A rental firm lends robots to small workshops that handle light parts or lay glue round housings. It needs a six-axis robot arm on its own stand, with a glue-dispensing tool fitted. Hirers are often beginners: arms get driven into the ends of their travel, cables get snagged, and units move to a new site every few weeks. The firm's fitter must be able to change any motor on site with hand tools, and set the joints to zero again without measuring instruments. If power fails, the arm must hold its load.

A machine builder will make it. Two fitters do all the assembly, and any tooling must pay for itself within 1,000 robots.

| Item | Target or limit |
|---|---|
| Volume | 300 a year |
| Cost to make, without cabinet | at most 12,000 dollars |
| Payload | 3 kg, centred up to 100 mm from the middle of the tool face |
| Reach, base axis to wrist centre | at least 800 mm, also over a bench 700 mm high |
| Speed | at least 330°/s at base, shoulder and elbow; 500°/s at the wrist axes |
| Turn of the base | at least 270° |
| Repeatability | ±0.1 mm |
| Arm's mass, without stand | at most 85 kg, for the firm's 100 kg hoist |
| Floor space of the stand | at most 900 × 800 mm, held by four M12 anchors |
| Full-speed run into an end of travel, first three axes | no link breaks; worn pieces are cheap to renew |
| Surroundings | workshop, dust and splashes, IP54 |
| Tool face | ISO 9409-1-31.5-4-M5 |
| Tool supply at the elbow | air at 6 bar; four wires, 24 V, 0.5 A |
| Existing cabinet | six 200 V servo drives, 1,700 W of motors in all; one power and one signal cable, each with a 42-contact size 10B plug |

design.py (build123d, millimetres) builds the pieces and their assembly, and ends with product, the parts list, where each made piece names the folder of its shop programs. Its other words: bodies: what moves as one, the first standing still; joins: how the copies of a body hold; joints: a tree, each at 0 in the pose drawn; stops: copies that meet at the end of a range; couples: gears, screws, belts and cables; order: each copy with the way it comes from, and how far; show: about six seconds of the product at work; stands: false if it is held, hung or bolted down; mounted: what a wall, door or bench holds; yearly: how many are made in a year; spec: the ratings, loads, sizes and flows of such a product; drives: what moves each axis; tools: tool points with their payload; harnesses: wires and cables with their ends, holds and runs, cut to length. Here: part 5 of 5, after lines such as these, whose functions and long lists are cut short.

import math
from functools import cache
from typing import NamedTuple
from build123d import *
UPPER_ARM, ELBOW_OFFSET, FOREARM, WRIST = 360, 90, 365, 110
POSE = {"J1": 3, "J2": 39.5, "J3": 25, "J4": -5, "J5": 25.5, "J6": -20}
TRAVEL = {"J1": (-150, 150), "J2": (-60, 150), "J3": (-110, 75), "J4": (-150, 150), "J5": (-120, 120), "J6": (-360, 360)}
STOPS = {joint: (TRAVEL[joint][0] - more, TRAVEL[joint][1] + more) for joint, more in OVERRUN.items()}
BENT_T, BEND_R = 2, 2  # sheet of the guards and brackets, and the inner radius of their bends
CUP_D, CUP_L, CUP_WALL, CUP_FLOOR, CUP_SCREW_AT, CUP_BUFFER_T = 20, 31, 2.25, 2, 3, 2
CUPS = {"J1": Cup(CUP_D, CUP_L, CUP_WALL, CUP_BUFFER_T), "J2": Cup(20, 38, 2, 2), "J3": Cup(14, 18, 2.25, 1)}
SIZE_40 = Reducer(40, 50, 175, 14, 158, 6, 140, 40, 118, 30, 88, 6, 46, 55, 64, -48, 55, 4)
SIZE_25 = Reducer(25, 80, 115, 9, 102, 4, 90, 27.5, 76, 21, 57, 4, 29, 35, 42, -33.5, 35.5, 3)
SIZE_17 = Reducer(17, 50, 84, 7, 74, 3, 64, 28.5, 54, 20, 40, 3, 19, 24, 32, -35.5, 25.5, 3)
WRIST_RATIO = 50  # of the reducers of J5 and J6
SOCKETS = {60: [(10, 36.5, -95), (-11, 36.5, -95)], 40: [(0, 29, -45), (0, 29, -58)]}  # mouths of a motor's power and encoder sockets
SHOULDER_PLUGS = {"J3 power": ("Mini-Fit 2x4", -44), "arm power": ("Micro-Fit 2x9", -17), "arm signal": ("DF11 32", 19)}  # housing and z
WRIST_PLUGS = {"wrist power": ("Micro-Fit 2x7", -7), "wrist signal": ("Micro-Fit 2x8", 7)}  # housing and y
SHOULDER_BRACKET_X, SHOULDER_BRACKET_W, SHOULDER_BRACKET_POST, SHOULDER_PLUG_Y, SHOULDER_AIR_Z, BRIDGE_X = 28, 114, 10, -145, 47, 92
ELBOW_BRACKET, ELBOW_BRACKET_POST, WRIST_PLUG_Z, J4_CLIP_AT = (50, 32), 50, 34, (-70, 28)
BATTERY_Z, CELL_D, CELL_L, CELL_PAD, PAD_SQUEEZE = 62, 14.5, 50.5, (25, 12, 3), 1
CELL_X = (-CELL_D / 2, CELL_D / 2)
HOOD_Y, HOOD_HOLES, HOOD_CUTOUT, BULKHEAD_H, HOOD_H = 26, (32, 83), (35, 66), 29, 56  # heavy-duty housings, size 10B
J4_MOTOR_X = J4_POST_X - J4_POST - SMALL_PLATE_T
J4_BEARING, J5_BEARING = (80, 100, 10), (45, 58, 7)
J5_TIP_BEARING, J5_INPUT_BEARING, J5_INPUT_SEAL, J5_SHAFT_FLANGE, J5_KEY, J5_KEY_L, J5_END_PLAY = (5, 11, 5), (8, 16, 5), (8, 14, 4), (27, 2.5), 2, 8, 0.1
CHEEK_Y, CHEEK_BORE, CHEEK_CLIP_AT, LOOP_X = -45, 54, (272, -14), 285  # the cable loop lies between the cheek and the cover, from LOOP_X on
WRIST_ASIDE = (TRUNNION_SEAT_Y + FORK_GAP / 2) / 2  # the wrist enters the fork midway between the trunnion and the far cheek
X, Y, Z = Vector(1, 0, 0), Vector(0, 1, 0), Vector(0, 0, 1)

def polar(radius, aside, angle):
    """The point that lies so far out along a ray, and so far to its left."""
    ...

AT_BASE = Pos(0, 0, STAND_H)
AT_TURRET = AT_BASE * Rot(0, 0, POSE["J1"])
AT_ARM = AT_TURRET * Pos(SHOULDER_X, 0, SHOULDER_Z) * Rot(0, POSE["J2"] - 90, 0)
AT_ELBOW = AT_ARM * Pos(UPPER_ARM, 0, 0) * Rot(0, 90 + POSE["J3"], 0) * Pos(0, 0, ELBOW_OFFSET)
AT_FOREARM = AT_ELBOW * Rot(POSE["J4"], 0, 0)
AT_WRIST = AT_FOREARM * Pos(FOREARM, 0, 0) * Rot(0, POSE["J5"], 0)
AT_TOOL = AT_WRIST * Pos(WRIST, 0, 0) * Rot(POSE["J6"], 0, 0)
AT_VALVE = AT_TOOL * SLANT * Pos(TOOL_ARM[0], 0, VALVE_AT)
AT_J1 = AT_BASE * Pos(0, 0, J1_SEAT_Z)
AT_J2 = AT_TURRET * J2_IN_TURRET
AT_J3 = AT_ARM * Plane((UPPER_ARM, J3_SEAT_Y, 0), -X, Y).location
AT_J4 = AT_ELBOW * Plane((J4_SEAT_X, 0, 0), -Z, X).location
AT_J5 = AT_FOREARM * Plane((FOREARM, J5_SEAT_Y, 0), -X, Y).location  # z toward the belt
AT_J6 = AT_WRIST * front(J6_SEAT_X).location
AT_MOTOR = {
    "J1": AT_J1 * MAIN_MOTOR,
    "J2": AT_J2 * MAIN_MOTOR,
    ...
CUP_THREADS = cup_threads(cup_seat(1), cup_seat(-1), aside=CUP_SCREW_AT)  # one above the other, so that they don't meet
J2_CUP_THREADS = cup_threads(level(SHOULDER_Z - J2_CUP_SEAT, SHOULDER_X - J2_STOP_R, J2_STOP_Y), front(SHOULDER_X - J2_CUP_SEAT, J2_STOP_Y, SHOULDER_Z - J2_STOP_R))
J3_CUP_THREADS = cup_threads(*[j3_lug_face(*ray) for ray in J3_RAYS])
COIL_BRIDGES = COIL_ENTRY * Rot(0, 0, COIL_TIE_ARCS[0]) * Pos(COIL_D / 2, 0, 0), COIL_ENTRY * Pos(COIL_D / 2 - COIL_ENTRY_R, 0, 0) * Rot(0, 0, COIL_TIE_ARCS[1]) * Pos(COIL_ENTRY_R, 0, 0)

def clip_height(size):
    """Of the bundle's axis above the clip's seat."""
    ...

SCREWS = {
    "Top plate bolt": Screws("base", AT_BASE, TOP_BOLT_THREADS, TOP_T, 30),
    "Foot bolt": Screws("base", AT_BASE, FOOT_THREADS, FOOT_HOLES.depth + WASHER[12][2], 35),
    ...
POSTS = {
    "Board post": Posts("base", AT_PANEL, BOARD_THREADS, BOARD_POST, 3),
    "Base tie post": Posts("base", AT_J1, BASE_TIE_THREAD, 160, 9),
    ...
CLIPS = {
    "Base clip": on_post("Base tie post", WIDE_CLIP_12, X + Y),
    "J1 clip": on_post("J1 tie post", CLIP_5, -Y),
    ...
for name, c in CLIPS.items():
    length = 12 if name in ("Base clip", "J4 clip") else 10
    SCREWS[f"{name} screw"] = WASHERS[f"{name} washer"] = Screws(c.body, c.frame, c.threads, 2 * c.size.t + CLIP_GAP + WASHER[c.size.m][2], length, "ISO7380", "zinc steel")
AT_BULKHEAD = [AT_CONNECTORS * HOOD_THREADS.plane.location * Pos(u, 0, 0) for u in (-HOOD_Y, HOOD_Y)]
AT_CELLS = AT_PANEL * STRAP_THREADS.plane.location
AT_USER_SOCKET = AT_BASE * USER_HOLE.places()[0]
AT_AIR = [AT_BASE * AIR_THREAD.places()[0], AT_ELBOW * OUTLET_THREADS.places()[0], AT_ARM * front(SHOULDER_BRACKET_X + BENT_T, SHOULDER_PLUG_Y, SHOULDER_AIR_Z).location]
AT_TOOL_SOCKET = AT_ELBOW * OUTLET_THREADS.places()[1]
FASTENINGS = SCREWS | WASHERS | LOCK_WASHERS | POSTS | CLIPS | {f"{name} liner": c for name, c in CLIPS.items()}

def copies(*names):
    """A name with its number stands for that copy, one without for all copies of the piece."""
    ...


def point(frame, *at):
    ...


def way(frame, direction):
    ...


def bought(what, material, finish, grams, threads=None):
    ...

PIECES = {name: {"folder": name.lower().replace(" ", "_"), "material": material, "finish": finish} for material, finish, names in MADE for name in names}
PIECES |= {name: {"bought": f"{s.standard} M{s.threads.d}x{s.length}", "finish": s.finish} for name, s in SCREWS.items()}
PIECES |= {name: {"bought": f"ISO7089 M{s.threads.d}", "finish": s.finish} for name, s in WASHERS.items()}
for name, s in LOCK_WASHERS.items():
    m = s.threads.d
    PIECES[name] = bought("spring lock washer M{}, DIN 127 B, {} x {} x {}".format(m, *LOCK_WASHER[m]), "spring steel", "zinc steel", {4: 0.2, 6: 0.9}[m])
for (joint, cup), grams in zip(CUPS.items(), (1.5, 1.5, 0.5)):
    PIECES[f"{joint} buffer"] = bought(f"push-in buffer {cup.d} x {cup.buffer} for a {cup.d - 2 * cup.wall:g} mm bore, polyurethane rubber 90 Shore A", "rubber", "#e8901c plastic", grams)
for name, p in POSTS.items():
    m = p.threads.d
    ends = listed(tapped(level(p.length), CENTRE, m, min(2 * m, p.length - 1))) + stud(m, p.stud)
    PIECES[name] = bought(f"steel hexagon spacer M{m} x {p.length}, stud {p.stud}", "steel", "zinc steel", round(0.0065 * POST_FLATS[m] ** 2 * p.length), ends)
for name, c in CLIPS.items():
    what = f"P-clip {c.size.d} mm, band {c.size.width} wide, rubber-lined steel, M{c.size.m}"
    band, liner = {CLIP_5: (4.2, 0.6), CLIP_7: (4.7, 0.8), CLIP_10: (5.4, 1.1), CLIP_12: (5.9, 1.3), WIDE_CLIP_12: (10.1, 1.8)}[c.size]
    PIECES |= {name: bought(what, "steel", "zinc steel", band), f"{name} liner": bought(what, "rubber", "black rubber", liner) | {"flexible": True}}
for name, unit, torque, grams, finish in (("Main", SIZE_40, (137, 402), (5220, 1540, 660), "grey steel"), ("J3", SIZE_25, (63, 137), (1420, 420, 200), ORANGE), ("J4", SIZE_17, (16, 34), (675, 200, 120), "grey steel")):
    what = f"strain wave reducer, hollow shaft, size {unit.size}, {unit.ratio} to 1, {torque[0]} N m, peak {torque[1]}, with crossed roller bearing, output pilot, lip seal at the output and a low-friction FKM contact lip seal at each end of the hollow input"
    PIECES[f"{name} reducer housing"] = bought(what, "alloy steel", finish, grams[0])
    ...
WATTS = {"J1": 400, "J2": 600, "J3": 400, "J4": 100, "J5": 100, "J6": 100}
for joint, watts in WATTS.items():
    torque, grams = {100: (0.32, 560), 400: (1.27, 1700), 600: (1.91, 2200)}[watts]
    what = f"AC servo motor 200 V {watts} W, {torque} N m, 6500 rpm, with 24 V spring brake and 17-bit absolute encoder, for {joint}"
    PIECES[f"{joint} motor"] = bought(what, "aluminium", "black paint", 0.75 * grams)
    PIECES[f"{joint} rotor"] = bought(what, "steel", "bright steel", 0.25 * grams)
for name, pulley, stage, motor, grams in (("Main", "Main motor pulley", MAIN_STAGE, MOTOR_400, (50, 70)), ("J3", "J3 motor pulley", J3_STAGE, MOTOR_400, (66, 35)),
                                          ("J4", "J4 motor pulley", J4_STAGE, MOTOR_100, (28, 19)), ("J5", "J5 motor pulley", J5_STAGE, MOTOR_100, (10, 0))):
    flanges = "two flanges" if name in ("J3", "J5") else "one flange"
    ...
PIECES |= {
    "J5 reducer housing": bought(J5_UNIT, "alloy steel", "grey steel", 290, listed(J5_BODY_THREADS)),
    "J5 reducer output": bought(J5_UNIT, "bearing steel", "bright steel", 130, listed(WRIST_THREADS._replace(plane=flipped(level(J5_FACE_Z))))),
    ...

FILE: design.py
for name, number, size, grams in (("J4", 6816, J4_BEARING, (70, 82)), ("J5", 6809, J5_BEARING, (18, 22)), ("J5 input", 688, J5_INPUT_BEARING, (2, 2)), ("J5 tip", 685, J5_TIP_BEARING, (1, 1))):
    for part, mass in zip(("outer", "inner"), grams):
        PIECES[f"{name} bearing {part} ring"] = bought("sealed ball bearing {}-2RS, {} x {} x {}".format(number, *size), "bearing steel", "ground steel", mass)

BODIES = {
    "base": [],
    "turret": ["Turret", "Turret lid", "Lid gasket", "J2 crush cup", "J2 buffer", "Main reducer output-1", "Main cable tube-1", "Main reducer housing-2", "Main reducer seal-2", "Main belt-2",
               "Main motor plate-2", "J2 motor", "J2 motor cover", "J2 cover gasket", "Main input seal-2", "Main input seal-3"],
    "upper arm": ["Upper arm", "Shoulder cover", "Elbow cover-1", "Main reducer output-2", "Main cable tube-2", "J3 reducer housing", "J3 reducer seal", "J3 belt",
                  "J3 motor plate", "J3 motor", "J3 motor cover", "J3 cover gasket", "Shoulder gasket", "Elbow gasket-1", "Hand hole plug", "J3 crush cup", "J3 buffer", "Main input seal-4", "J3 input seal-1",
                  "Upper belt guard", "Lower belt guard", "Shoulder plug bracket", "Air union-3", "Air collet-3", "Air union nut"],
    "elbow": ["Elbow housing", "Elbow cover-2", "Elbow cap", "J3 reducer output", "J3 cable tube", "J4 reducer housing", "J4 reducer seal", "J4 belt", "J4 motor plate",
              "J4 motor", "J4 bearing outer ring", "Tool socket", "Air union-2", "Air collet-2", "Elbow gasket-2", "Cap gasket", "J3 input seal-2", "J4 input seal-1", "Elbow plug bracket", "J4 clip nut"],
    "forearm": ["Forearm", "J4 shaft", "J4 reducer output", "J4 cable tube", "J4 bearing inner ring", "Dowel-1", "Access plug", "Cable cover", "Belt cover",
                "J5 reducer housing", "J5 belt", "J5 motor plate", "J5 motor", "J5 bearing outer ring", "Forearm gasket", "J4 input seal-2",
                "J5 reducer seal", "J5 input cover", "J5 input bearing outer ring", "J5 shaft seal"],
    "wrist": ["Wrist body", "J5 reducer output", "J5 bearing inner ring", "J6 motor flange", "Wrist cap", "Plug cover", "J6 motor", "J6 reducer housing",
              "Wrist dowel", "Wrist gasket", "Plug gasket", "Trunnion", "J5 cable drum", "J5 tip bearing outer ring"],
    "flange": ["Tool flange", "J6 reducer output", "Dowel-2", "Tool adapter", "Tool arm", "Valve", "Nozzle", "Stroke knob", "Valve elbow"],
    "J1 input": ["Main reducer input-1", "Main input pulley-1"],
    "J2 input": ["Main reducer input-2", "Main input pulley-2"],
    "J3 input": ["J3 reducer input", "J3 input pulley"],
    "J4 input": ["J4 reducer input", "J4 input pulley"],
    "J5 input": ["J5 reducer input", "J5 input pulley", "J5 input set screw", "J5 input shaft", "J5 key", "J5 input bearing inner ring", "J5 tip bearing inner ring"],
    "J6 input": ["J6 reducer input", "J6 set screw", "J6 rotor"],
    "J1 rotor": ["J1 rotor", "Main motor pulley-1", "Main set screw-1"],
    "J2 rotor": ["J2 rotor", "Main motor pulley-2", "Main set screw-2"],
    "J3 rotor": ["J3 rotor", "J3 motor pulley", "J3 set screw"],
    "J4 rotor": ["J4 rotor", "J4 motor pulley", "J4 set screw"],
    "J5 rotor": ["J5 rotor", "J5 motor pulley", "J5 set screw"],
}

# Each axis: the link that carries it, the link it moves, its reducer's frame, its direction, its reducer's name, number and ratio, and rated torque, peak torque and speed.
# A torque is at most the motor's (three times as much at its peak) through belt and reducer at 70 per cent, and at most the reducer's own.
# The lip seals on a hollow input drag 0.25 N m at J1 and J2, 0.1 at J3 and 0.05 at J4. Taken off ahead of the reducer, that leaves 80, 125, 65 and 12.6 N m.
AXES = {
    "J1": ("base", "turret", AT_J1, way(AT_BASE, Z), "Main", 1, SIZE_40.ratio, 80, 240, 375),
    "J2": ("turret", "upper arm", AT_J2, way(AT_TURRET, Y), "Main", 2, SIZE_40.ratio, 120, 360, 375),
    "J3": ("upper arm", "elbow", AT_J3, way(AT_ARM, Y), "J3", 1, SIZE_25.ratio, 63, 137, 420),
    "J4": ("elbow", "forearm", AT_J4, way(AT_ELBOW, X), "J4", 1, SIZE_17.ratio, 11, 33, 600),
    "J5": ("forearm", "wrist", AT_J5, way(AT_FOREARM, Y), "J5", 1, WRIST_RATIO, 11, 23, 600),
    "J6": ("wrist", "flange", AT_J6, way(AT_WRIST, X), "J6", 1, WRIST_RATIO, 7, 23, 750),
}
JOINTS, COUPLES, DRIVES = [], [], []
# The controller keeps each axis within its travel, and the arm off its own base and stand. The ranges of J1 to J3 end just beyond, on their buffers.
for joint, (on, moves, frame, axis, name, n, ratio, rated, peak, speed) in AXES.items():
    at = point(frame, 0, 0, 0)
    JOINTS.append({"name": joint, "type": "hinge", "on": on, "moves": moves, "at": at, "axis": axis, "range": [end - POSE[joint] for end in (TRAVEL | STOPS)[joint]]})
    JOINTS.append({"name": f"{joint} input", "type": "hinge", "on": on, "moves": f"{joint} input", "at": at, "axis": axis})
    COUPLES.append({"follows": f"{joint} input", "drive": joint, "ratio": -ratio, "between": [f"{name} reducer input-{n}", f"{name} reducer output-{n}"], "unit": True})
    DRIVES.append({"joint": joint, "by": [f"{joint} motor-1", f"{joint} rotor-1"], "rated": rated, "peak": peak, "speed": speed, "brake": True})
    if joint != "J6":
        pulleys = [f"{name} motor pulley-{n}", f"{name} input pulley-{n}"]
        JOINTS.append({"name": f"{joint} rotor", "type": "hinge", "on": on, "moves": f"{joint} rotor", "at": point(AT_MOTOR[joint], 0, 0, 0), "axis": axis})
        COUPLES.append({"follows": f"{joint} rotor", "drive": f"{joint} input", "between": pulleys, "belt": f"{name} belt-{n}"})
END_STOPS = [{"joint": joint, "at": end - POSE[joint], "between": [link, buffer]}
             for joint, link in (("J1", "Turret-1"), ("J2", "Upper arm-1"), ("J3", "Elbow housing-1")) for end, buffer in zip(STOPS[joint], copies(f"{joint} buffer"))]

# The stand is MIG welded.
JOINS = [[f"{piece}-{k + 1}", f"{beam}-{k // 2 + 1}", "weld"] for piece, beam in (("Foot pad", "Floor beam"), ("Beam cap", "Floor beam"), ("Cross beam cap", "Cross beam")) for k in range(4)]
JOINS += [[beam, other, "weld"] for beam in copies("Cross beam") for other in copies("Floor beam", "Bottom plate")]
JOINS += [[leg, other, "weld"] for leg, cap in zip(copies("Leg"), copies("Leg cap")) for other in (cap, "Bottom plate-1")]
JOINS += [["Cell pad-1", "Battery strap-1", "glue"], ["J5 cable drum-1", "Trunnion-1", "snap"]]
JOINS += [[*copies(a, b), "press"] for a, b in (
    # Dowels are m6 in H7, a transition fit, and are set with retaining compound; they are drawn at their nominal size
    ("Foot dowel-1", "Top plate"), ("Foot dowel-2", "Top plate"), ("Dowel-1", "J4 shaft"), ("Dowel-2", "Tool adapter"),
    ("Wrist dowel-1", "Wrist body"), ("Wrist dowel-2", "Wrist body"), ("Deck dowel-1", "Base"), ("Deck dowel-2", "Base"),
    # Inner rings are a push fit, and find their place along the journal, as the reducer's bearing locates the link
    ("J4 bearing inner ring", "J4 shaft"), ("J5 bearing inner ring", "Trunnion"), ("J5 input bearing inner ring", "J5 input shaft"), ("J5 tip bearing inner ring", "J5 input shaft"),
    # The key sits in a P9 keyway, and the seal's rubber case is oversize; both are drawn at their nominal size
    ("J5 key", "J5 input shaft"), ("J5 shaft seal", "J5 input cover"),
    # These have their interference in the sizes.
    ("Main cable tube-1", "Turret"), ("Main cable tube-2", "Upper arm"), ("J3 cable tube", "Elbow housing"), ("J4 cable tube", "J4 shaft"),
    ("J4 bearing outer ring", "Elbow housing"), ("J5 bearing outer ring", "Forearm"), ("J5 input bearing outer ring", "J5 input cover"), ("J1 buffer-1", "Crush cup-1"), ("J1 buffer-2", "Crush cup-2"),
    *zip(copies("J2 buffer", "J3 buffer"), copies("J2 crush cup", "J3 crush cup")),
    ("Socket cap", "User socket"), ("Hand hole plug", "Upper arm"), *[(plug, "Forearm") for plug in copies("Access plug")])]


# ---- Order of assembly
def put(frame, direction, travel, *names):
    return {"put": copies(*names), "from": way(frame, direction), "travel": travel}


def fasten(*names, more=15):
    """Screws, washers and posts come along their own axes."""
    return [put(f.frame, f.threads.plane.z_dir, more + (f.stud if name in POSTS else f.length), name) for name in names for f in [FASTENINGS[name]]]


def group(name, first, *steps):
    return {"group": name, "steps": [{"put": copies(*first)}, *steps]}


def reducer(name, n=1):
    parts = [(f"{name} reducer {part}", n) for part in ("housing", "output", "input", "seal")] + [(f"{name} input seal", k) for k in (2 * n - 1, 2 * n)]
    return [f"{piece}-{k}" for piece, k in parts if piece in PIECES]


def motor_on_plate(joint, motor_plate, *pulley):
    frame = AT_MOTOR[joint]
    steps = [put(frame, -Z, 40, f"{joint} motor", f"{joint} rotor"), *fasten(f"{joint} motor screw")]
    return group(f"{joint} motor set", [motor_plate], *steps, put(frame, Z, 40, *pulley))


def steer(frame, moves, *names):
    """Comes in several straight moves, which are listed from its place outward."""
    return {"put": copies(*names), "path": [[move.length * k for k in way(frame, move)] for move in moves]}


def bearing(name):
    return f"{name} bearing outer ring", f"{name} bearing inner ring"


def clamp(name, *moves):
    """A clip is laid round the harness, brought to its seat and screwed down."""
    c = CLIPS[name]
    return [steer(c.frame, moves or [30 * c.threads.plane.z_dir], name, f"{name} liner"), *fasten(f"{name} washer", f"{name} screw")]


def screw_in(name, frame, threads):
    return [put(frame, thread.plane.z_dir, 20, copy) for copy, thread in zip(copies(name), threads)]


def close(frame, direction, travel, seal, cover, screw):
    return [put(frame, direction, travel, seal), put(frame, direction, travel, cover), *fasten(screw)]


# No belt passes over a flange. At J1, J2 and J4 it slides onto the open end of the input pulley, and the open end of the motor's pulley then slides into it.
# At J3 and J5 the slack belt is hung over the motor's pulley first, at J3 after it is fed in through the hand hole. The motor is then drawn back and clamped.
# The robot is built and wired on a jig that leaves the base open from below. It is closed there last, and only then bolted to its stand.
ORDER = [
    {"put": ["Base-1"]}, put(AT_BASE, Z, 30, "Deck dowel"), *fasten("Earth washer", "Earth lock washer", "Earth screw", "Inner earth lock washer", "Inner earth screw"),
    put(AT_BASE, X, 40, "Zero block"), *fasten("Zero block screw"), put(AT_BASE, -X, 30, "Connector gasket"), put(AT_BASE, Y, 30, "Battery gasket"),
    put(AT_BASE, -Y, 40, "Air union-1", "Air collet-1"), put(AT_BASE, -Y, 40, "User socket", "Socket cap"), *fasten("User socket screw"),
    motor_on_plate("J1", "Main motor plate-1", "Main motor pulley-1", "Main set screw-1"),
    group("J1 drive", ["J1 deck"], put(AT_J1, Z, 70, *reducer("Main")), *fasten("J1 flange screw"), put(AT_J1, -Z, 30, "Main input pulley-1"),
          *fasten("J1 pulley screw"), put(AT_J1, -Z, 30, "Main belt-1"), put(AT_J1, -Z, 50, "J1 motor post"), put(AT_J1, -Z, 50, "@J1 motor set"),
          *fasten("J1 plate washer", "J1 plate screw", "J1 tie post", "Base tie post")),
    put(AT_BASE, Z, 220, "@J1 drive"), *fasten("Deck screw"),
    put(AT_BASE, Z, 40, "Stop block"), *fasten("Stop block screw"), *screw_in("Crush cup", AT_BASE, CUP_THREADS), *fasten("Left cup screw", "Right cup screw", more=CUP_L), *screw_in("J1 buffer", AT_BASE, CUP_THREADS),
    put(AT_BASE, Z, 130, "Turret"), *fasten("J1 output washer", "J1 output screw"), put(AT_BASE, Z, 340, "Main cable tube-1"), *fasten("Turret tie post"),
    *screw_in("J2 crush cup", AT_TURRET, J2_CUP_THREADS), *fasten("Upper J2 cup screw", "Lower J2 cup screw", more=CUPS["J2"].length), *screw_in("J2 buffer", AT_TURRET, J2_CUP_THREADS),
    put(AT_J2, Z, 110, *reducer("Main", 2)), *fasten("J2 flange screw"), put(AT_J2, -Z, 170, "Main input pulley-2"), *fasten("J2 pulley screw"), put(AT_J2, -Z, 170, "Main belt-2"),
    motor_on_plate("J2", "Main motor plate-2", "Main motor pulley-2", "Main set screw-2"),

    put(AT_J2, -Z, 170, "@J2 motor set"), put(AT_J2, -Z, 80, "J2 plate washer"), put(AT_J2, -Z, 80, "J2 plate screw"), *fasten("J2 tie post"),
    group("J3 gear set", reducer("J3"), put(AT_J3, -Z, 30, "J3 input pulley"), *fasten("J3 pulley screw")),
    motor_on_plate("J3", "J3 motor plate", "J3 motor pulley", "J3 set screw"),
    group("arm set", ["Upper arm"],
          put(AT_ARM, Y, 70, "@J3 gear set"), *fasten("J3 flange screw"), put(AT_ARM, Y, 70, "@J3 motor set"), {"put": copies("J3 belt"), "in_place": "threaded"},
          *fasten("J3 plate washer", "J3 plate screw"),
          *screw_in("J3 crush cup", AT_ARM, J3_CUP_THREADS), *fasten("Upper J3 cup screw", "Lower J3 cup screw"), *screw_in("J3 buffer", AT_ARM, J3_CUP_THREADS),
          steer(AT_ARM, [-2 * Y, -200 * X, -4 * Y, -132 * X + 7 * Z, -60 * Y], "Upper belt guard"), steer(AT_ARM, [-6 * Y, -193 * X - 7 * Z, -60 * Y], "Lower belt guard"), *fasten("Guard screw")),
    put(AT_ARM, -Y, 200, "@arm set"), *fasten("J2 output washer", "J2 output screw"), put(AT_ARM, -Y, 180, "Main cable tube-2"),
    group("shoulder plug set", ["Shoulder plug bracket"], put(AT_ARM, X, 30, "Air union-3", "Air collet-3"), put(AT_ARM, -X, 30, "Air union nut")),
    *fasten("Shoulder bracket post"), steer(AT_ARM, [-Y, -38 * X, -60 * Y], "@shoulder plug set"), *fasten("Shoulder bracket screw", "Shoulder tie post"),
    put(AT_ARM, Y, 120, "Elbow housing"), *fasten("J3 output washer", "J3 output screw"), put(AT_ARM, Y, 220, "J3 cable tube"),
    group("J4 gear set", reducer("J4"), put(AT_J4, -Z, 30, "J4 input pulley"), *fasten("J4 pulley screw")),
    put(AT_ELBOW, X, 100, "@J4 gear set"), *fasten("J4 flange screw", "J4 motor post"),
    motor_on_plate("J4", "J4 motor plate", "J4 motor pulley", "J4 set screw"),
    put(AT_ELBOW, -X, 110, "J4 belt"), put(AT_ELBOW, -X, 110, "@J4 motor set"),
    *fasten("J4 plate washer", "J4 plate screw", "Elbow tie post", "Elbow bracket post", "Elbow earth lock washer", "Elbow earth screw"),
    put(AT_ELBOW, Y, 40, "Air union-2", "Air collet-2"), put(AT_ELBOW, Y, 40, "Tool socket"),
    put(AT_ELBOW, X, 30, *bearing("J4")), put(AT_ELBOW, X, 40, "J4 shaft"), *fasten("J4 output screw"),
    put(AT_ELBOW, X, 120, "J4 cable tube"), put(AT_ELBOW, X, 30, "Dowel-1"),
    # The J5 bearing is pressed flush onto the trunnion by its inner ring. A sleeve through the far cheek then presses its outer ring home, with the near cheek on the anvil.
    group("trunnion set", ["Trunnion"], put(AT_FOREARM, -Y, 20, *bearing("J5"))),
    group("fork set", ["Forearm"], put(AT_FOREARM, Y, 110, "@trunnion set")),
    put(AT_ELBOW, X, 30, "@fork set"), put(AT_ELBOW, X, 300, "Forearm screw"), put(AT_ELBOW, X, 170, "Access plug"),
    *fasten("Root tie post", "Forearm earth lock washer", "Forearm earth screw"),
    group("wrist set", ["Wrist body"], put(AT_WRIST, X, 30, "Wrist dowel"), *close(AT_WRIST, -X, 30, "Wrist gasket", "Wrist cap", "Wrist cap screw")),
    group("J5 cover set", ["J5 input cover"], put(AT_J5, -Z, 30, *bearing("J5 input"))),
    # The wave generator comes loose with its unit. The shaft's tip stands on the anvil while a sleeve through the seal's empty bore presses the inner ring on.
    group("J5 shaft set", ["J5 input shaft"], put(AT_J5, -Z, 20, "J5 reducer input"), *fasten("J5 shaft screw"), put(AT_J5, Z, 50, "@J5 cover set"),
          put(AT_J5, -Z, 20, *bearing("J5 tip")), put(AT_J5, Z, 20, "J5 shaft seal")),
    # The unit is greased, and its input cover is set on with flange sealant.
    group("J5 gear set", ["J5 reducer housing", "J5 reducer output", "J5 reducer seal"], put(AT_J5, Z, 30, "@J5 shaft set"), *fasten("J5 reducer screw"),
          put(AT_J5, X, 20, "J5 key"), put(AT_J5, Z, 30, "J5 input pulley", "J5 input set screw")),
    steer(AT_FOREARM, [WRIST_ASIDE * Y, 120 * X], "@wrist set"), *fasten("Trunnion screw"),
    put(AT_FOREARM, Y, 50, "@J5 gear set"), *fasten("J5 flange screw"), put(AT_FOREARM, -Y, 100, "J5 output screw"), put(AT_FOREARM, -Y, 40, "J5 cable drum"),
    motor_on_plate("J5", "J5 motor plate", "J5 motor pulley", "J5 set screw"),
    put(AT_FOREARM, Y, 130, "@J5 motor set"), put(AT_FOREARM, Y, 30, "J5 belt"), *fasten("J5 plate washer", "J5 plate screw"),
    group("J6 motor set", ["J6 motor flange"], put(AT_WRIST, -X, 60, "J6 motor", "J6 rotor"), *fasten("J6 motor screw")),
    put(AT_WRIST, X, 120, "@J6 motor set"), *fasten("J6 flange screw"),
    put(AT_WRIST, X, 30, *reducer("J6"), "J6 set screw"), put(AT_WRIST, X, 60, "J6 reducer screw"), *fasten("Key hole screw"), put(AT_WRIST, X, 30, "Tool flange"), *fasten("J6 output screw"),
    *clamp("Base clip", 15 * (X + Y), -60 * Z), *clamp("J1 clip"), *clamp("Turret clip", -20 * X, 50 * Z), *clamp("J2 clip"), *clamp("Shoulder clip"), *clamp("Arm clip", -4 * Z, 50 * Y),
    *clamp("Elbow clip"), *clamp("J4 lead clip", 15 * Y, -50 * X), put(AT_ELBOW, -X, 60, "Elbow plug bracket"), *fasten("Elbow bracket screw"),
    *clamp("J4 clip"), put(AT_ELBOW, Y, 20, "J4 clip nut"), *clamp("Root clip"), *clamp("Cheek clip"),
    group("strap set", ["Battery strap"], put(AT_BASE, Y, 30, "Cell pad")),
    group("battery set", ["Battery panel"], *[put(AT_BASE, -Y, 30, name) for name in copies("Cell", "@strap set")], *fasten("Strap screw", "Board post"),
          put(AT_BASE, -Y, 30, "Battery board"), *fasten("Board screw")),
    group("connector set", ["Connector plate"], put(AT_BASE, -X, 40, "Bulkhead"), *fasten("Bulkhead screw")),
    put(AT_BASE, -X, 40, "@connector set"), *fasten("Connector plate screw"), put(AT_BASE, Y, 60, "@battery set"), *fasten("Battery panel screw"),
    *close(AT_BASE, Z, 25, "Lid gasket", "Turret lid", "Turret lid screw"), *close(AT_TURRET, Y, 130, "J2 cover gasket", "J2 motor cover", "J2 cover screw"),
    *close(AT_ARM, -Y, 30, "Shoulder gasket", "Shoulder cover", "Shoulder cover screw"), *close(AT_ARM, -Y, 30, "Elbow gasket-1", "Elbow cover-1", "Elbow cover screw"),
    put(AT_ARM, Y, 30, "Hand hole plug"), *close(AT_ARM, Y, 160, "J3 cover gasket", "J3 motor cover", "J3 cover screw"),
    *close(AT_ARM, Y, 30, "Elbow gasket-2", "Elbow cover-2", "Far cover screw"), *close(AT_ELBOW, -X, 90, "Cap gasket", "Elbow cap", "Elbow cap screw"),
    *close(AT_FOREARM, -Y, 30, "Forearm gasket-1", "Cable cover", "Cable cover screw"), *close(AT_FOREARM, Y, 30, "Forearm gasket-2", "Belt cover", "Belt cover screw"),
    *close(AT_WRIST, -Z, 30, "Plug gasket", "Plug cover", "Plug cover screw"),
    *close(AT_BASE, -Z, 30, "Bottom gasket", "Bottom cover", "Bottom cover screw"),
    group("stand", ["Bottom plate"], put(AT_BASE, -Z, 60, "Cross beam"), put(AT_BASE, -Z, 60, "Floor beam"), put(AT_BASE, -Z, 30, "Foot pad"),
          put(AT_BASE, X, 30, "Beam cap-1", "Beam cap-4"), put(AT_BASE, -X, 30, "Beam cap-2", "Beam cap-3"),
          put(AT_BASE, Y, 30, "Cross beam cap-1", "Cross beam cap-4"), put(AT_BASE, -Y, 30, "Cross beam cap-2", "Cross beam cap-3"),
          put(AT_BASE, Z, 30, "Leg"), put(AT_BASE, Z, 30, "Leg cap"), put(AT_BASE, Z, 30, "Top plate"), *fasten("Top plate bolt"), put(AT_BASE, Z, 40, "Foot dowel")),
    put(AT_BASE, -Z, 40, "@stand"), *[steer(AT_BASE, [50 * Z, 200 * aside], *copies(name)[k:k + 2]) for name in ("Foot washer", "Foot bolt") for k, aside in ((0, Y), (2, -Y))],
    group("tool", ["Tool adapter"], put(AT_TOOL, -X, 20, "Dowel-2"), put(AT_TOOL, X, 30, "Tool arm"), *fasten("Tool arm screw"),
          put(AT_VALVE, X, 30, "Valve", "Nozzle", "Stroke knob"), *fasten("Valve screw", "Bleed screw"), put(AT_VALVE, X, 20, "Valve elbow")),
    put(AT_TOOL, X, 30, "@tool"), *fasten("Adapter screw"), put(AT_BASE, -X, 40, "Hood"),
]


# ---- Wiring inside the arm. The cabinet is left out; it holds every source, driver and input:
#   200 V three-phase from servo drives 1 to 6: J1 and J3 2.8 A (peak 8.4), J2 4.2 A (12.6), J4 to J6 1.1 A (3.3), with an earth each; power cable, Bulkhead-1
#   24 V from brake outputs 1 to 6: 0.35 A each; power cable, Bulkhead-1
#   5 V from each drive's encoder input: 0.15 A each, and its RS-485 pair; encoder cable, Bulkhead-2
#   3.6 V from the two cells in the base, through the battery board: 0.1 mA for each encoder's turn counter
#   24 V, 0.5 A of the user's own, and air at 6 bar: from the base's box to the elbow
#   The stop buttons on cabinet and pendant open two contactors ahead of the drives and cut the 24 V, so that the spring brakes close.
# Protective earth comes over the power insert's leading PE contact to a screw of its own in the base casting. From the screw beside it a bonding wire
# goes on to elbow housing and forearm; all lugs lie on bare, machined faces under lock washers. The brass screw on the foot takes the site's bonding strap.
# Each data pair's screen has its own contact in every plug, from the encoder to its drive. The floor cables' overall screens end in the hoods' EMC glands.
# Every single wire in the arm is fine-stranded and insulated for 600 V, whatever it carries.
def plug(on, by, frame, at, out, row=X, **more):
    return {"on": on, "by": by, "at": point(frame, *at), "out": way(frame, out), "row": way(frame, row)} | more


def tie(to, frame, at, along):
    return {"tie": to, "at": point(frame, *at), "along": way(frame, along)}


def held(name, k=0):
    place = CLIPS[name].places()[k]
    return {"by": f"{name} liner-{k + 1}", "at": point(place, 0, 0, clip_height(CLIPS[name].size)), "along": way(place, Y)}


def breakout(frame, at, along):
    return {"at": point(frame, *at), "along": way(frame, along)}


def led(frame, *points):
    return [point(frame, *at) for at in points]


def lug(screw, k, out):
    s = SCREWS[screw]
    return plug(f"{screw}-{k + 1}", f"ring M{s.threads.d}", s.frame * s.threads.places()[k], (0, 0, 0), out, Z)


def insert(k):
    return plug("Connector plate-1", "heavy-duty 42", AT_BULKHEAD[k], (0, 0, 0), -Z, Y, drawn=f"Bulkhead-{k + 1}", amps=10, fitted_in_place=True)


# Three harnesses follow one another: Base, Arm from the plug pairs under the shoulder cover on, and Wrist from those under the elbow cap on.
# The belts of J1 to J4 run round them. For that of J2, Base is unplugged at the shoulder and drawn back through the one bore, and for that of J1 through both.
# For that of J3, Arm is unplugged at the shoulder and at its motor, and drawn out under the elbow cover. The wrist's crimped contacts pass the J4 tube bare, and then go into their housings.
ENDS = {
    "Base": {
        "power": insert(0),
        "signal": insert(1),
        "battery": {"board": "Battery board-1", "ref": "J3"},
        "earth": lug("Inner earth screw", 0, -Y),
        "bond": lug("Inner earth screw", 1, -Y),
        "user in": plug("User socket-1", "JST GH 4", AT_USER_SOCKET, (0, 0, -12), -Z),
        "air in": plug("Air union-1", "fitting", AT_AIR[0], (0, 0, -14), -Z),
        "air out": plug("Air union-3", "fitting", AT_AIR[2], (0, 0, -14), -Z),
    },
    "Arm": {
        "air in": plug("Air collet-3", "fitting", AT_AIR[2], (0, 0, 13), Z),
        "elbow earth": lug("Elbow earth screw", 0, (-0.2, -1, 0)),
        "user out": plug("Tool socket-1", "JST GH 4", AT_TOOL_SOCKET, (0, 0, -10), -Z),
        "air out": plug("Air union-2", "fitting", AT_AIR[1], (0, 0, -14), -Z),
    },
    "Wrist": {"earth": lug("Forearm earth screw", 0, -X)},
}
WIRES = {name: [] for name in ENDS}
CABLES = {name: [{"kind": "PU hose 4x2.5", "d": 4, "from": "air in", "to": "air out"}] * ("air in" in ends) for name, ends in ENDS.items()}


def plug_pair(end, housing, bracket, frame, at, out, first, second, **more):
    """The second harness leaves it along out; the first one's half latches in the bracket."""
    ENDS[first][end] = plug(bracket, housing, frame, at, -out, Z, mates=f"{second}.{end}")
    ENDS[second][end] = plug(bracket, housing, frame, at, out, Z, mates=f"{first}.{end}", **more)


def conductor(net, size, colour, amps, *pins):
    """From pin to pin, each time in the next harness."""
    for wires, start, end in zip(WIRES.values(), pins, pins[1:]):
        wires.append([net, start, end, f"{size} PTFE flex 600 V {colour}", amps])


for end, (housing, z) in SHOULDER_PLUGS.items():
    plug_pair(end, housing, "Shoulder plug bracket-1", AT_ARM, (SHOULDER_BRACKET_X + BENT_T / 2, SHOULDER_PLUG_Y, z), -X, "Arm", "Base")
for end, (housing, y) in WRIST_PLUGS.items():
    plug_pair(end, housing, "Elbow plug bracket-1", AT_ELBOW, (J4_MOTOR_X - ELBOW_BRACKET_POST - BENT_T / 2, y, WRIST_PLUG_Z), -X, "Arm", "Wrist", fitted_in_place=True)
conductor("PE", "1.5 mm2", "green-yellow", 0, "power.PE", "earth.1")
conductor("PE", "AWG16", "green-yellow", 0, "bond.1", "J3 power.7", "elbow earth.1")
for name, start, end in (("Arm", "elbow earth.1", "wrist power.13"), ("Wrist", "wrist power.13", "earth.1")):
    WIRES[name].append(["PE", start, end, "AWG18 PTFE flex 600 V green-yellow", 0])
for pin, colour in enumerate(("brown", "white", "blue", "black"), 1):
    conductor(f"USER{pin}", "AWG26", colour, 0.5, f"user in.{pin}", f"arm signal.{28 + pin}", f"user out.{pin}")
POWER_CORES, SIGNAL_CORES = [["PE", "PE", "PE", "green-yellow 1.5 mm2", 0]], []
ENCODER_CORES = [("5V", "red", 0.15), ("0V", "black", 0.15), ("SD+", "blue", 0.03), ("SD-", "white", 0.03), ("SCREEN", "screen", 0)]
PAIR_SIZES = [("AWG26", 2.8), ("AWG28", 2.7), ("AWG28", 2.7)]  # of the data pairs in each harness, over their jackets
for k, (joint, watts) in enumerate(WATTS.items()):
    large, pairs, amps = watts > 100, k // 2, {100: 1.1, 400: 2.8, 600: 4.2}[watts]
    housings, out, gauge = (("Mini-Fit 2x3", "Micro-Fit 2x4"), Z, "AWG20") if large else (("Micro-Fit 2x3", "JST GH 7"), Y, "AWG24")
    for end, housing, at in zip(("motor", "encoder"), housings, SOCKETS[60 if large else 40]):
        list(ENDS.values())[pairs][f"{joint} {end}"] = plug(f"{joint} motor-1", housing, AT_MOTOR[joint], at, out)
    # The plugs on the way to this motor and to its encoder, each with the number of pins that come before its own
    power = [("power", 6 * k), *[("J3 power", 0) if joint == "J3" else ("arm power", 6 * (k - 3)), ("wrist power", 6 * (k - 4))][:pairs], (f"{joint} motor", 0)]
    signal = [("signal", 5 * k), *[("arm signal", 7 * (k - 2)), ("wrist signal", 7 * (k - 4))][:pairs], (f"{joint} encoder", 0)]
    leads = [(f"{joint}_{phase}", gauge, colour, amps) for phase, colour in zip("UVW", ("red", "white", "black"))]
    leads += [("PE", "AWG20", "green-yellow", 0), (f"{joint}_BRAKE+", "AWG26", "yellow", 0.35), (f"{joint}_BRAKE-", "AWG26", "blue", 0.35)]
    for pin, (net, size, colour, load) in enumerate(leads, 1):
        POWER_CORES.append([net, *[str(6 * k + pin)] * 2, colour, load])
        conductor(net, size, colour, load, *[f"{end}.{before + pin}" for end, before in power])
    cores = [(f"{joint}_{net}", pin, colour, load) for pin, (net, colour, load) in enumerate(ENCODER_CORES, 1)]
    SIGNAL_CORES += [[net, *[str(5 * k + pin)] * 2, colour, load] for net, pin, colour, load in cores]
    for net, pin, colour, load in cores[:2]:
        conductor(net, "AWG26", colour, load, *[f"{end}.{before + pin}" for end, before in signal])
    for pin, net, colour in ((1, "VBAT", "orange"), (2, "GND", "brown")):
        conductor(net, "AWG28", colour, 0.001, f"battery.{2 * k + pin}", *[f"{end}.{before + 5 + pin}" for end, before in signal[1:]])
    for cables, (size, d), (start, a), (end, b) in zip(CABLES.values(), PAIR_SIZES, signal, signal[1:]):
        cables.append({"kind": f"2x{size} PTFE screened twisted pair robot cable", "d": d, "from": start, "to": end, "cores": [[net, str(a + pin), str(b + pin), *rest] for net, pin, *rest in cores[2:]]})

HOLDS = {
    "Base": {"box": breakout(AT_BASE, (-120, -8, 52), (1, -0.6, -0.3)), "base": held("Base clip"), "J1 plate": held("J1 clip"), "turret": held("Turret clip"),
             "barrel": breakout(AT_J2, (-18, 76, -118), (0.15, -0.3, -1)), "J2 plate": held("J2 clip"), "shoulder": held("Shoulder clip")},
    "Arm": {"bridge": tie("Shoulder plug bracket-1", AT_ARM, (BRIDGE_X, -137.2, 0), X), "belt side": held("Arm clip", 1), "arm": held("Arm clip"), "elbow": held("Elbow clip"), "J4 side": held("J4 lead clip")},
    "Wrist": {"cap": held("J4 clip"), "root": held("Root clip"), "cheek": held("Cheek clip"), "wrist": breakout(AT_WRIST, (14, -9, -29), (0.15, 0.4, -0.9)),
              **{name: tie("J5 cable drum-1", AT_WRIST * bridge, (2.9, 0, 4.2), Y) for name, bridge in zip(("drum", "entry"), COIL_BRIDGES)}},
}
J5_LOOP = [(FOREARM + x, CHEEK_Y - 4, z) for radius, angle in ((35, 270), (35, 315), (35, 0), (35, 45), (35, 90), (44, 135), (51, 180), (33, 225), (26, 270), (25.5, 315), (25.5, 350)) for x, z in [polar(radius, 0, angle)]]
# At J1 to J4 the wires lie loose and greased from clip to clip, without a cover, so that each spreads the travel as twist over its whole free length.
# At J5 they lie in a flat loop round the drum, which opens and closes like a clock spring.
RUNS = {
    "Base": [
        ["power", 95, "box"], ["signal", 100, "box"], ["earth", 80, "box"], ["bond", 75, "box"], ["battery", 100, "box"], ["user in", 75, "box"], ["air in", 100, "box"],
        ["box", 64, "base"],
        ["box", 180, *led(AT_BASE, (-85, -8, 56), (-45, 36, 94)), "J1 plate"],
        ["J1 plate", 85, *led(AT_BASE, (54, 42, 98)), "J1 motor"], ["J1 plate", 70, *led(AT_BASE, (40, 42, 96)), "J1 encoder"],
        ["base", 440, *led(AT_BASE, (-42, -68, 30), (-8, -52, 28), (0, -18, 34), (0, 0, 70), (0, 0, 147), (0, 0, 280), (12, 0, 308)), "turret"],
        ["turret", 85, *led(AT_TURRET, (76, 10, 314)), "barrel"],
        ["barrel", 115, *led(AT_J2, (15, 55, -135), (52, 42, -138)), "J2 motor"], ["barrel", 95, *led(AT_J2, (10, 55, -139), (33, 44, -144)), "J2 encoder"],
        ["barrel", 135, *led(AT_J2, (-4, 70, -190)), "J2 plate"],
        ["J2 plate", 365, *led(AT_J2, (0, 8, -216), (0, 0, -190), (0, 0, -78), (0, 0, 20)), *led(AT_ARM, (0, -126, 0), (-14, -146, 0)), "shoulder"],
        ["shoulder", 150, *led(AT_ARM, (-72, -142, -24), (-48, -142, -50)), "J3 power"], ["shoulder", 150, *led(AT_ARM, (-70, -142, -22), (-44, -143, -42)), "arm power"],
        ["shoulder", 165, *led(AT_ARM, (-74, -142, 22), (-46, -143, 45)), "arm signal"], ["shoulder", 160, *led(AT_ARM, (-76, -142, 26), (-48, -142, 53)), "air out"],
    ],
    "Arm": [
        ["J3 power", 75, "bridge"], ["arm power", 65, "bridge"], ["arm signal", 70, "bridge"], ["air in", 75, "bridge"],
        ["bridge", 140, *led(AT_ARM, (122, -114, 2), (126, -60, 8)), "J3 motor"], ["bridge", 145, *led(AT_ARM, (122, -114, -2), (126, -60, -8)), "J3 encoder"],
        ["bridge", 164, *led(AT_ARM, (135, -148, 0), (200, -148, 0)), "belt side"], ["belt side", 20, "arm"],
        ["arm", 330, *led(AT_ARM, (312, -144, 0), (338, -154, 0), (362, -136, 0), (360, -60, 0)), *led(AT_ELBOW, (-2, 0, -88), (-18, 34, -66)), "elbow"],
        ["elbow", 115, *led(AT_ELBOW, (-32, 30, 4), (-14, 16, 14), (3, 26, 5)), "air out"],
        ["elbow", 62, *led(AT_ELBOW, (-30, 32, -6), (-26, 32, 4)), "user out"],
        ["elbow", 135, *led(AT_ELBOW, (-26, 30, 4), (-20, 0, 18), (-22, -30, 20)), "J4 side"],
        ["J4 side", 45, *led(AT_ELBOW, (-23, -47, -30)), "J4 motor"], ["J4 side", 51, *led(AT_ELBOW, (-31, -50, -26)), "J4 encoder"],
        ["elbow", 120, *led(AT_ELBOW, (-40, 28, 4), (-48, 0, 14), (-54, -24, 12)), "elbow earth"],
        ["elbow", 150, *led(AT_ELBOW, (-14, 38, 10), (8, 22, 40), (4, -4, 40)), "wrist power"],
        ["elbow", 130, *led(AT_ELBOW, (-16, 40, 10), (2, 30, 38), (-2, 10, 40)), "wrist signal"],
    ],
    "Wrist": [
        ["wrist power", 49, "cap"], ["wrist signal", 39, "cap"],
        ["cap", 350, *led(AT_ELBOW, (-96, 18, 37), (-116, 8, 17), (-90, -2, -5), (22, 0, 0), (107, 0, 0)), "root"],
        ["root", 29, "J5 motor"], ["root", 29, "J5 encoder"],
        ["root", 150, *led(AT_FOREARM, (178, -16, -18), (209, -36, -29), (240, -49, -26)), "cheek"],
        ["root", 140, *led(AT_FOREARM, (178, -18, 16), (209, -36, 28), (240, -48, 18)), "earth"],
        ["cheek", 388, *led(AT_FOREARM, (318, CHEEK_Y - 4, -27.5), *J5_LOOP), "drum"],
        ["drum", 27, "entry"], ["entry", 88, *led(AT_WRIST, (-8, -50, 15), (-11, -46, 3), (-9, -37, -6), (-1, -27, -11), (8, -19, -17)), "wrist"],
        ["wrist", 50, *led(AT_WRIST, (11, -2, -44), (2, 1, -50)), "J6 motor"], ["wrist", 70, *led(AT_WRIST, (10, -1, -44), (-5, 6, -52)), "J6 encoder"],
    ],
}
BRAIDED = [("box", "base"), ("box", "J1 plate"), ("turret", "barrel"), ("barrel", "J2 plate"), ("bridge", "J3 motor"), ("bridge", "J3 encoder"), ("bridge", "belt side"),
           ("root", "cheek"), ("cheek", "drum"), ("drum", "entry"), ("entry", "wrist")]


def inner_harness(name):
    runs = [{"via": run, "cover": "braid"} if (run[0], run[-1]) in BRAIDED else run for run in RUNS[name]]
    return {"name": name, "after": "J6 output screw-1", "ends": ENDS[name], "holds": HOLDS[name], "runs": runs, "wires": WIRES[name], "cables": CABLES[name]}


def cell_leads(name, k):
    socket, cell = f"J{k + 1}", plug(f"Cell-{k + 1}", "lead", AT_CELLS, (CELL_X[k], CELL_L / 2 - 5, CELL_D), Z, pitch=2)
    return {"name": name, "after": "Board screw-1", "ends": {"cell": cell, "board": {"board": "Battery board-1", "ref": socket, "keyed": "the cells are alike"}},
            "runs": [["cell", 45, "board"]], "wires": [[name.upper().replace(" ", "_"), "cell.1", "board.1", "AWG26 red", 0.001], ["GND", "cell.2", "board.2", "AWG26 black", 0.001]]}


def floor_cables():
    """From the hoods down to the floor and on to the cabinet, held together by white ties."""
    ends, runs, cables = {"cabinet": {"by": "open", "at": [-725, -48, 15], "out": [0.94, 0.34, 0]}}, [], []
    for k, (end, kind, d, cores) in enumerate((("power", "37x0.75 black screened cable", 16, POWER_CORES), ("signal", "30x0.25 black screened twisted pair cable", 12, SIGNAL_CORES))):
        ends[end] = plug(f"Bulkhead-{k + 1}", "heavy-duty 42", AT_BULKHEAD[k], (0, 0, BULKHEAD_H + HOOD_H + 16), Z, Y, drawn=f"Hood-{k + 1}", amps=10, keyed="coding pins")
        runs.append([end, 211, "pair"])
        cables.append({"kind": kind, "d": d, "from": end, "to": "cabinet", "cores": [[net, pin, f"{end} {pin}", *rest] for net, pin, _, *rest in cores]})
    runs.append({"via": ["pair", 485, [-448, 0, 225], [-505, 5, 125], [-630, -12, 25], "cabinet"], "cover": "white ties"})
    return {"name": "Floor cables", "ends": ends, "holds": {"pair": {"at": [-422, 0, 315], "along": [-0.2, 0, -1]}}, "runs": runs, "cables": cables}


HARNESSES = [
    *[inner_harness(name) for name in ENDS],
    cell_leads("Cell A", 0),
    cell_leads("Cell B", 1),
    floor_cables(),
]

ROBOT_KG, STAND_KG, TOOL_KG = 75, 46, 0.4

product = {
    "name": "Six-axis industrial robot arm, 3 kg, on its stand",
    "yearly": 300,
    "pieces": PIECES,
    "bodies": {body: copies(*names, *[name for name, f in FASTENINGS.items() if f.body == body]) for body, names in BODIES.items()},
    "joins": JOINS,
    "joints": JOINTS,
    "stops": END_STOPS,
    "couples": COUPLES,
    "drives": DRIVES,
    "tools": [{"on": "Tool flange-1", "at": point(AT_TOOL, 0, 0, 0), "payload_kg": 3}],
    # At work the pads are shimmed level and held by four M12 anchors of the site, each good for 8 kN; the drives' peaks ask 0.6 kN of pull and 0.3 kN of shear of one
    "stands": False,
    "mounted": copies("Foot pad"),
    "harnesses": HARNESSES,
    "order": ORDER,
    "show": [
        {"move": {"J2": -30, "J3": -15, "J5": 45}, "seconds": 1},
        {"move": {"J1": 85, "J2": -10, "J3": -5, "J5": 15, "J6": 90}, "seconds": 1.2},
        {"move": {"J1": 70, "J2": 15, "J3": -25, "J4": 35, "J5": 20, "J6": 200}, "seconds": 1},
        {"move": {"J1": 55, "J2": 5, "J3": 0, "J4": -35, "J5": 10, "J6": -170}, "seconds": 1.2},
        {"move": {"J1": -70, "J2": -35, "J3": -30, "J4": 0, "J5": 60, "J6": 0}, "seconds": 1.4},
        {"move": {"J1": 0, "J2": 0, "J3": 0, "J5": 0}, "seconds": 1.2},
    ],
    "spec": {"grams": 1000 * (ROBOT_KG + STAND_KG + TOOL_KG), "volts": 200, "watts": sum(WATTS.values()), "mates": [["Tool flange-1", "PCD 31.5"]],
             "flows": [{"of": "air", "bar": 6, "in": point(AT_AIR[0], 0, 0, 10), "out": point(AT_AIR[1], 0, 0, 10), "bore": 2.5}]},
}
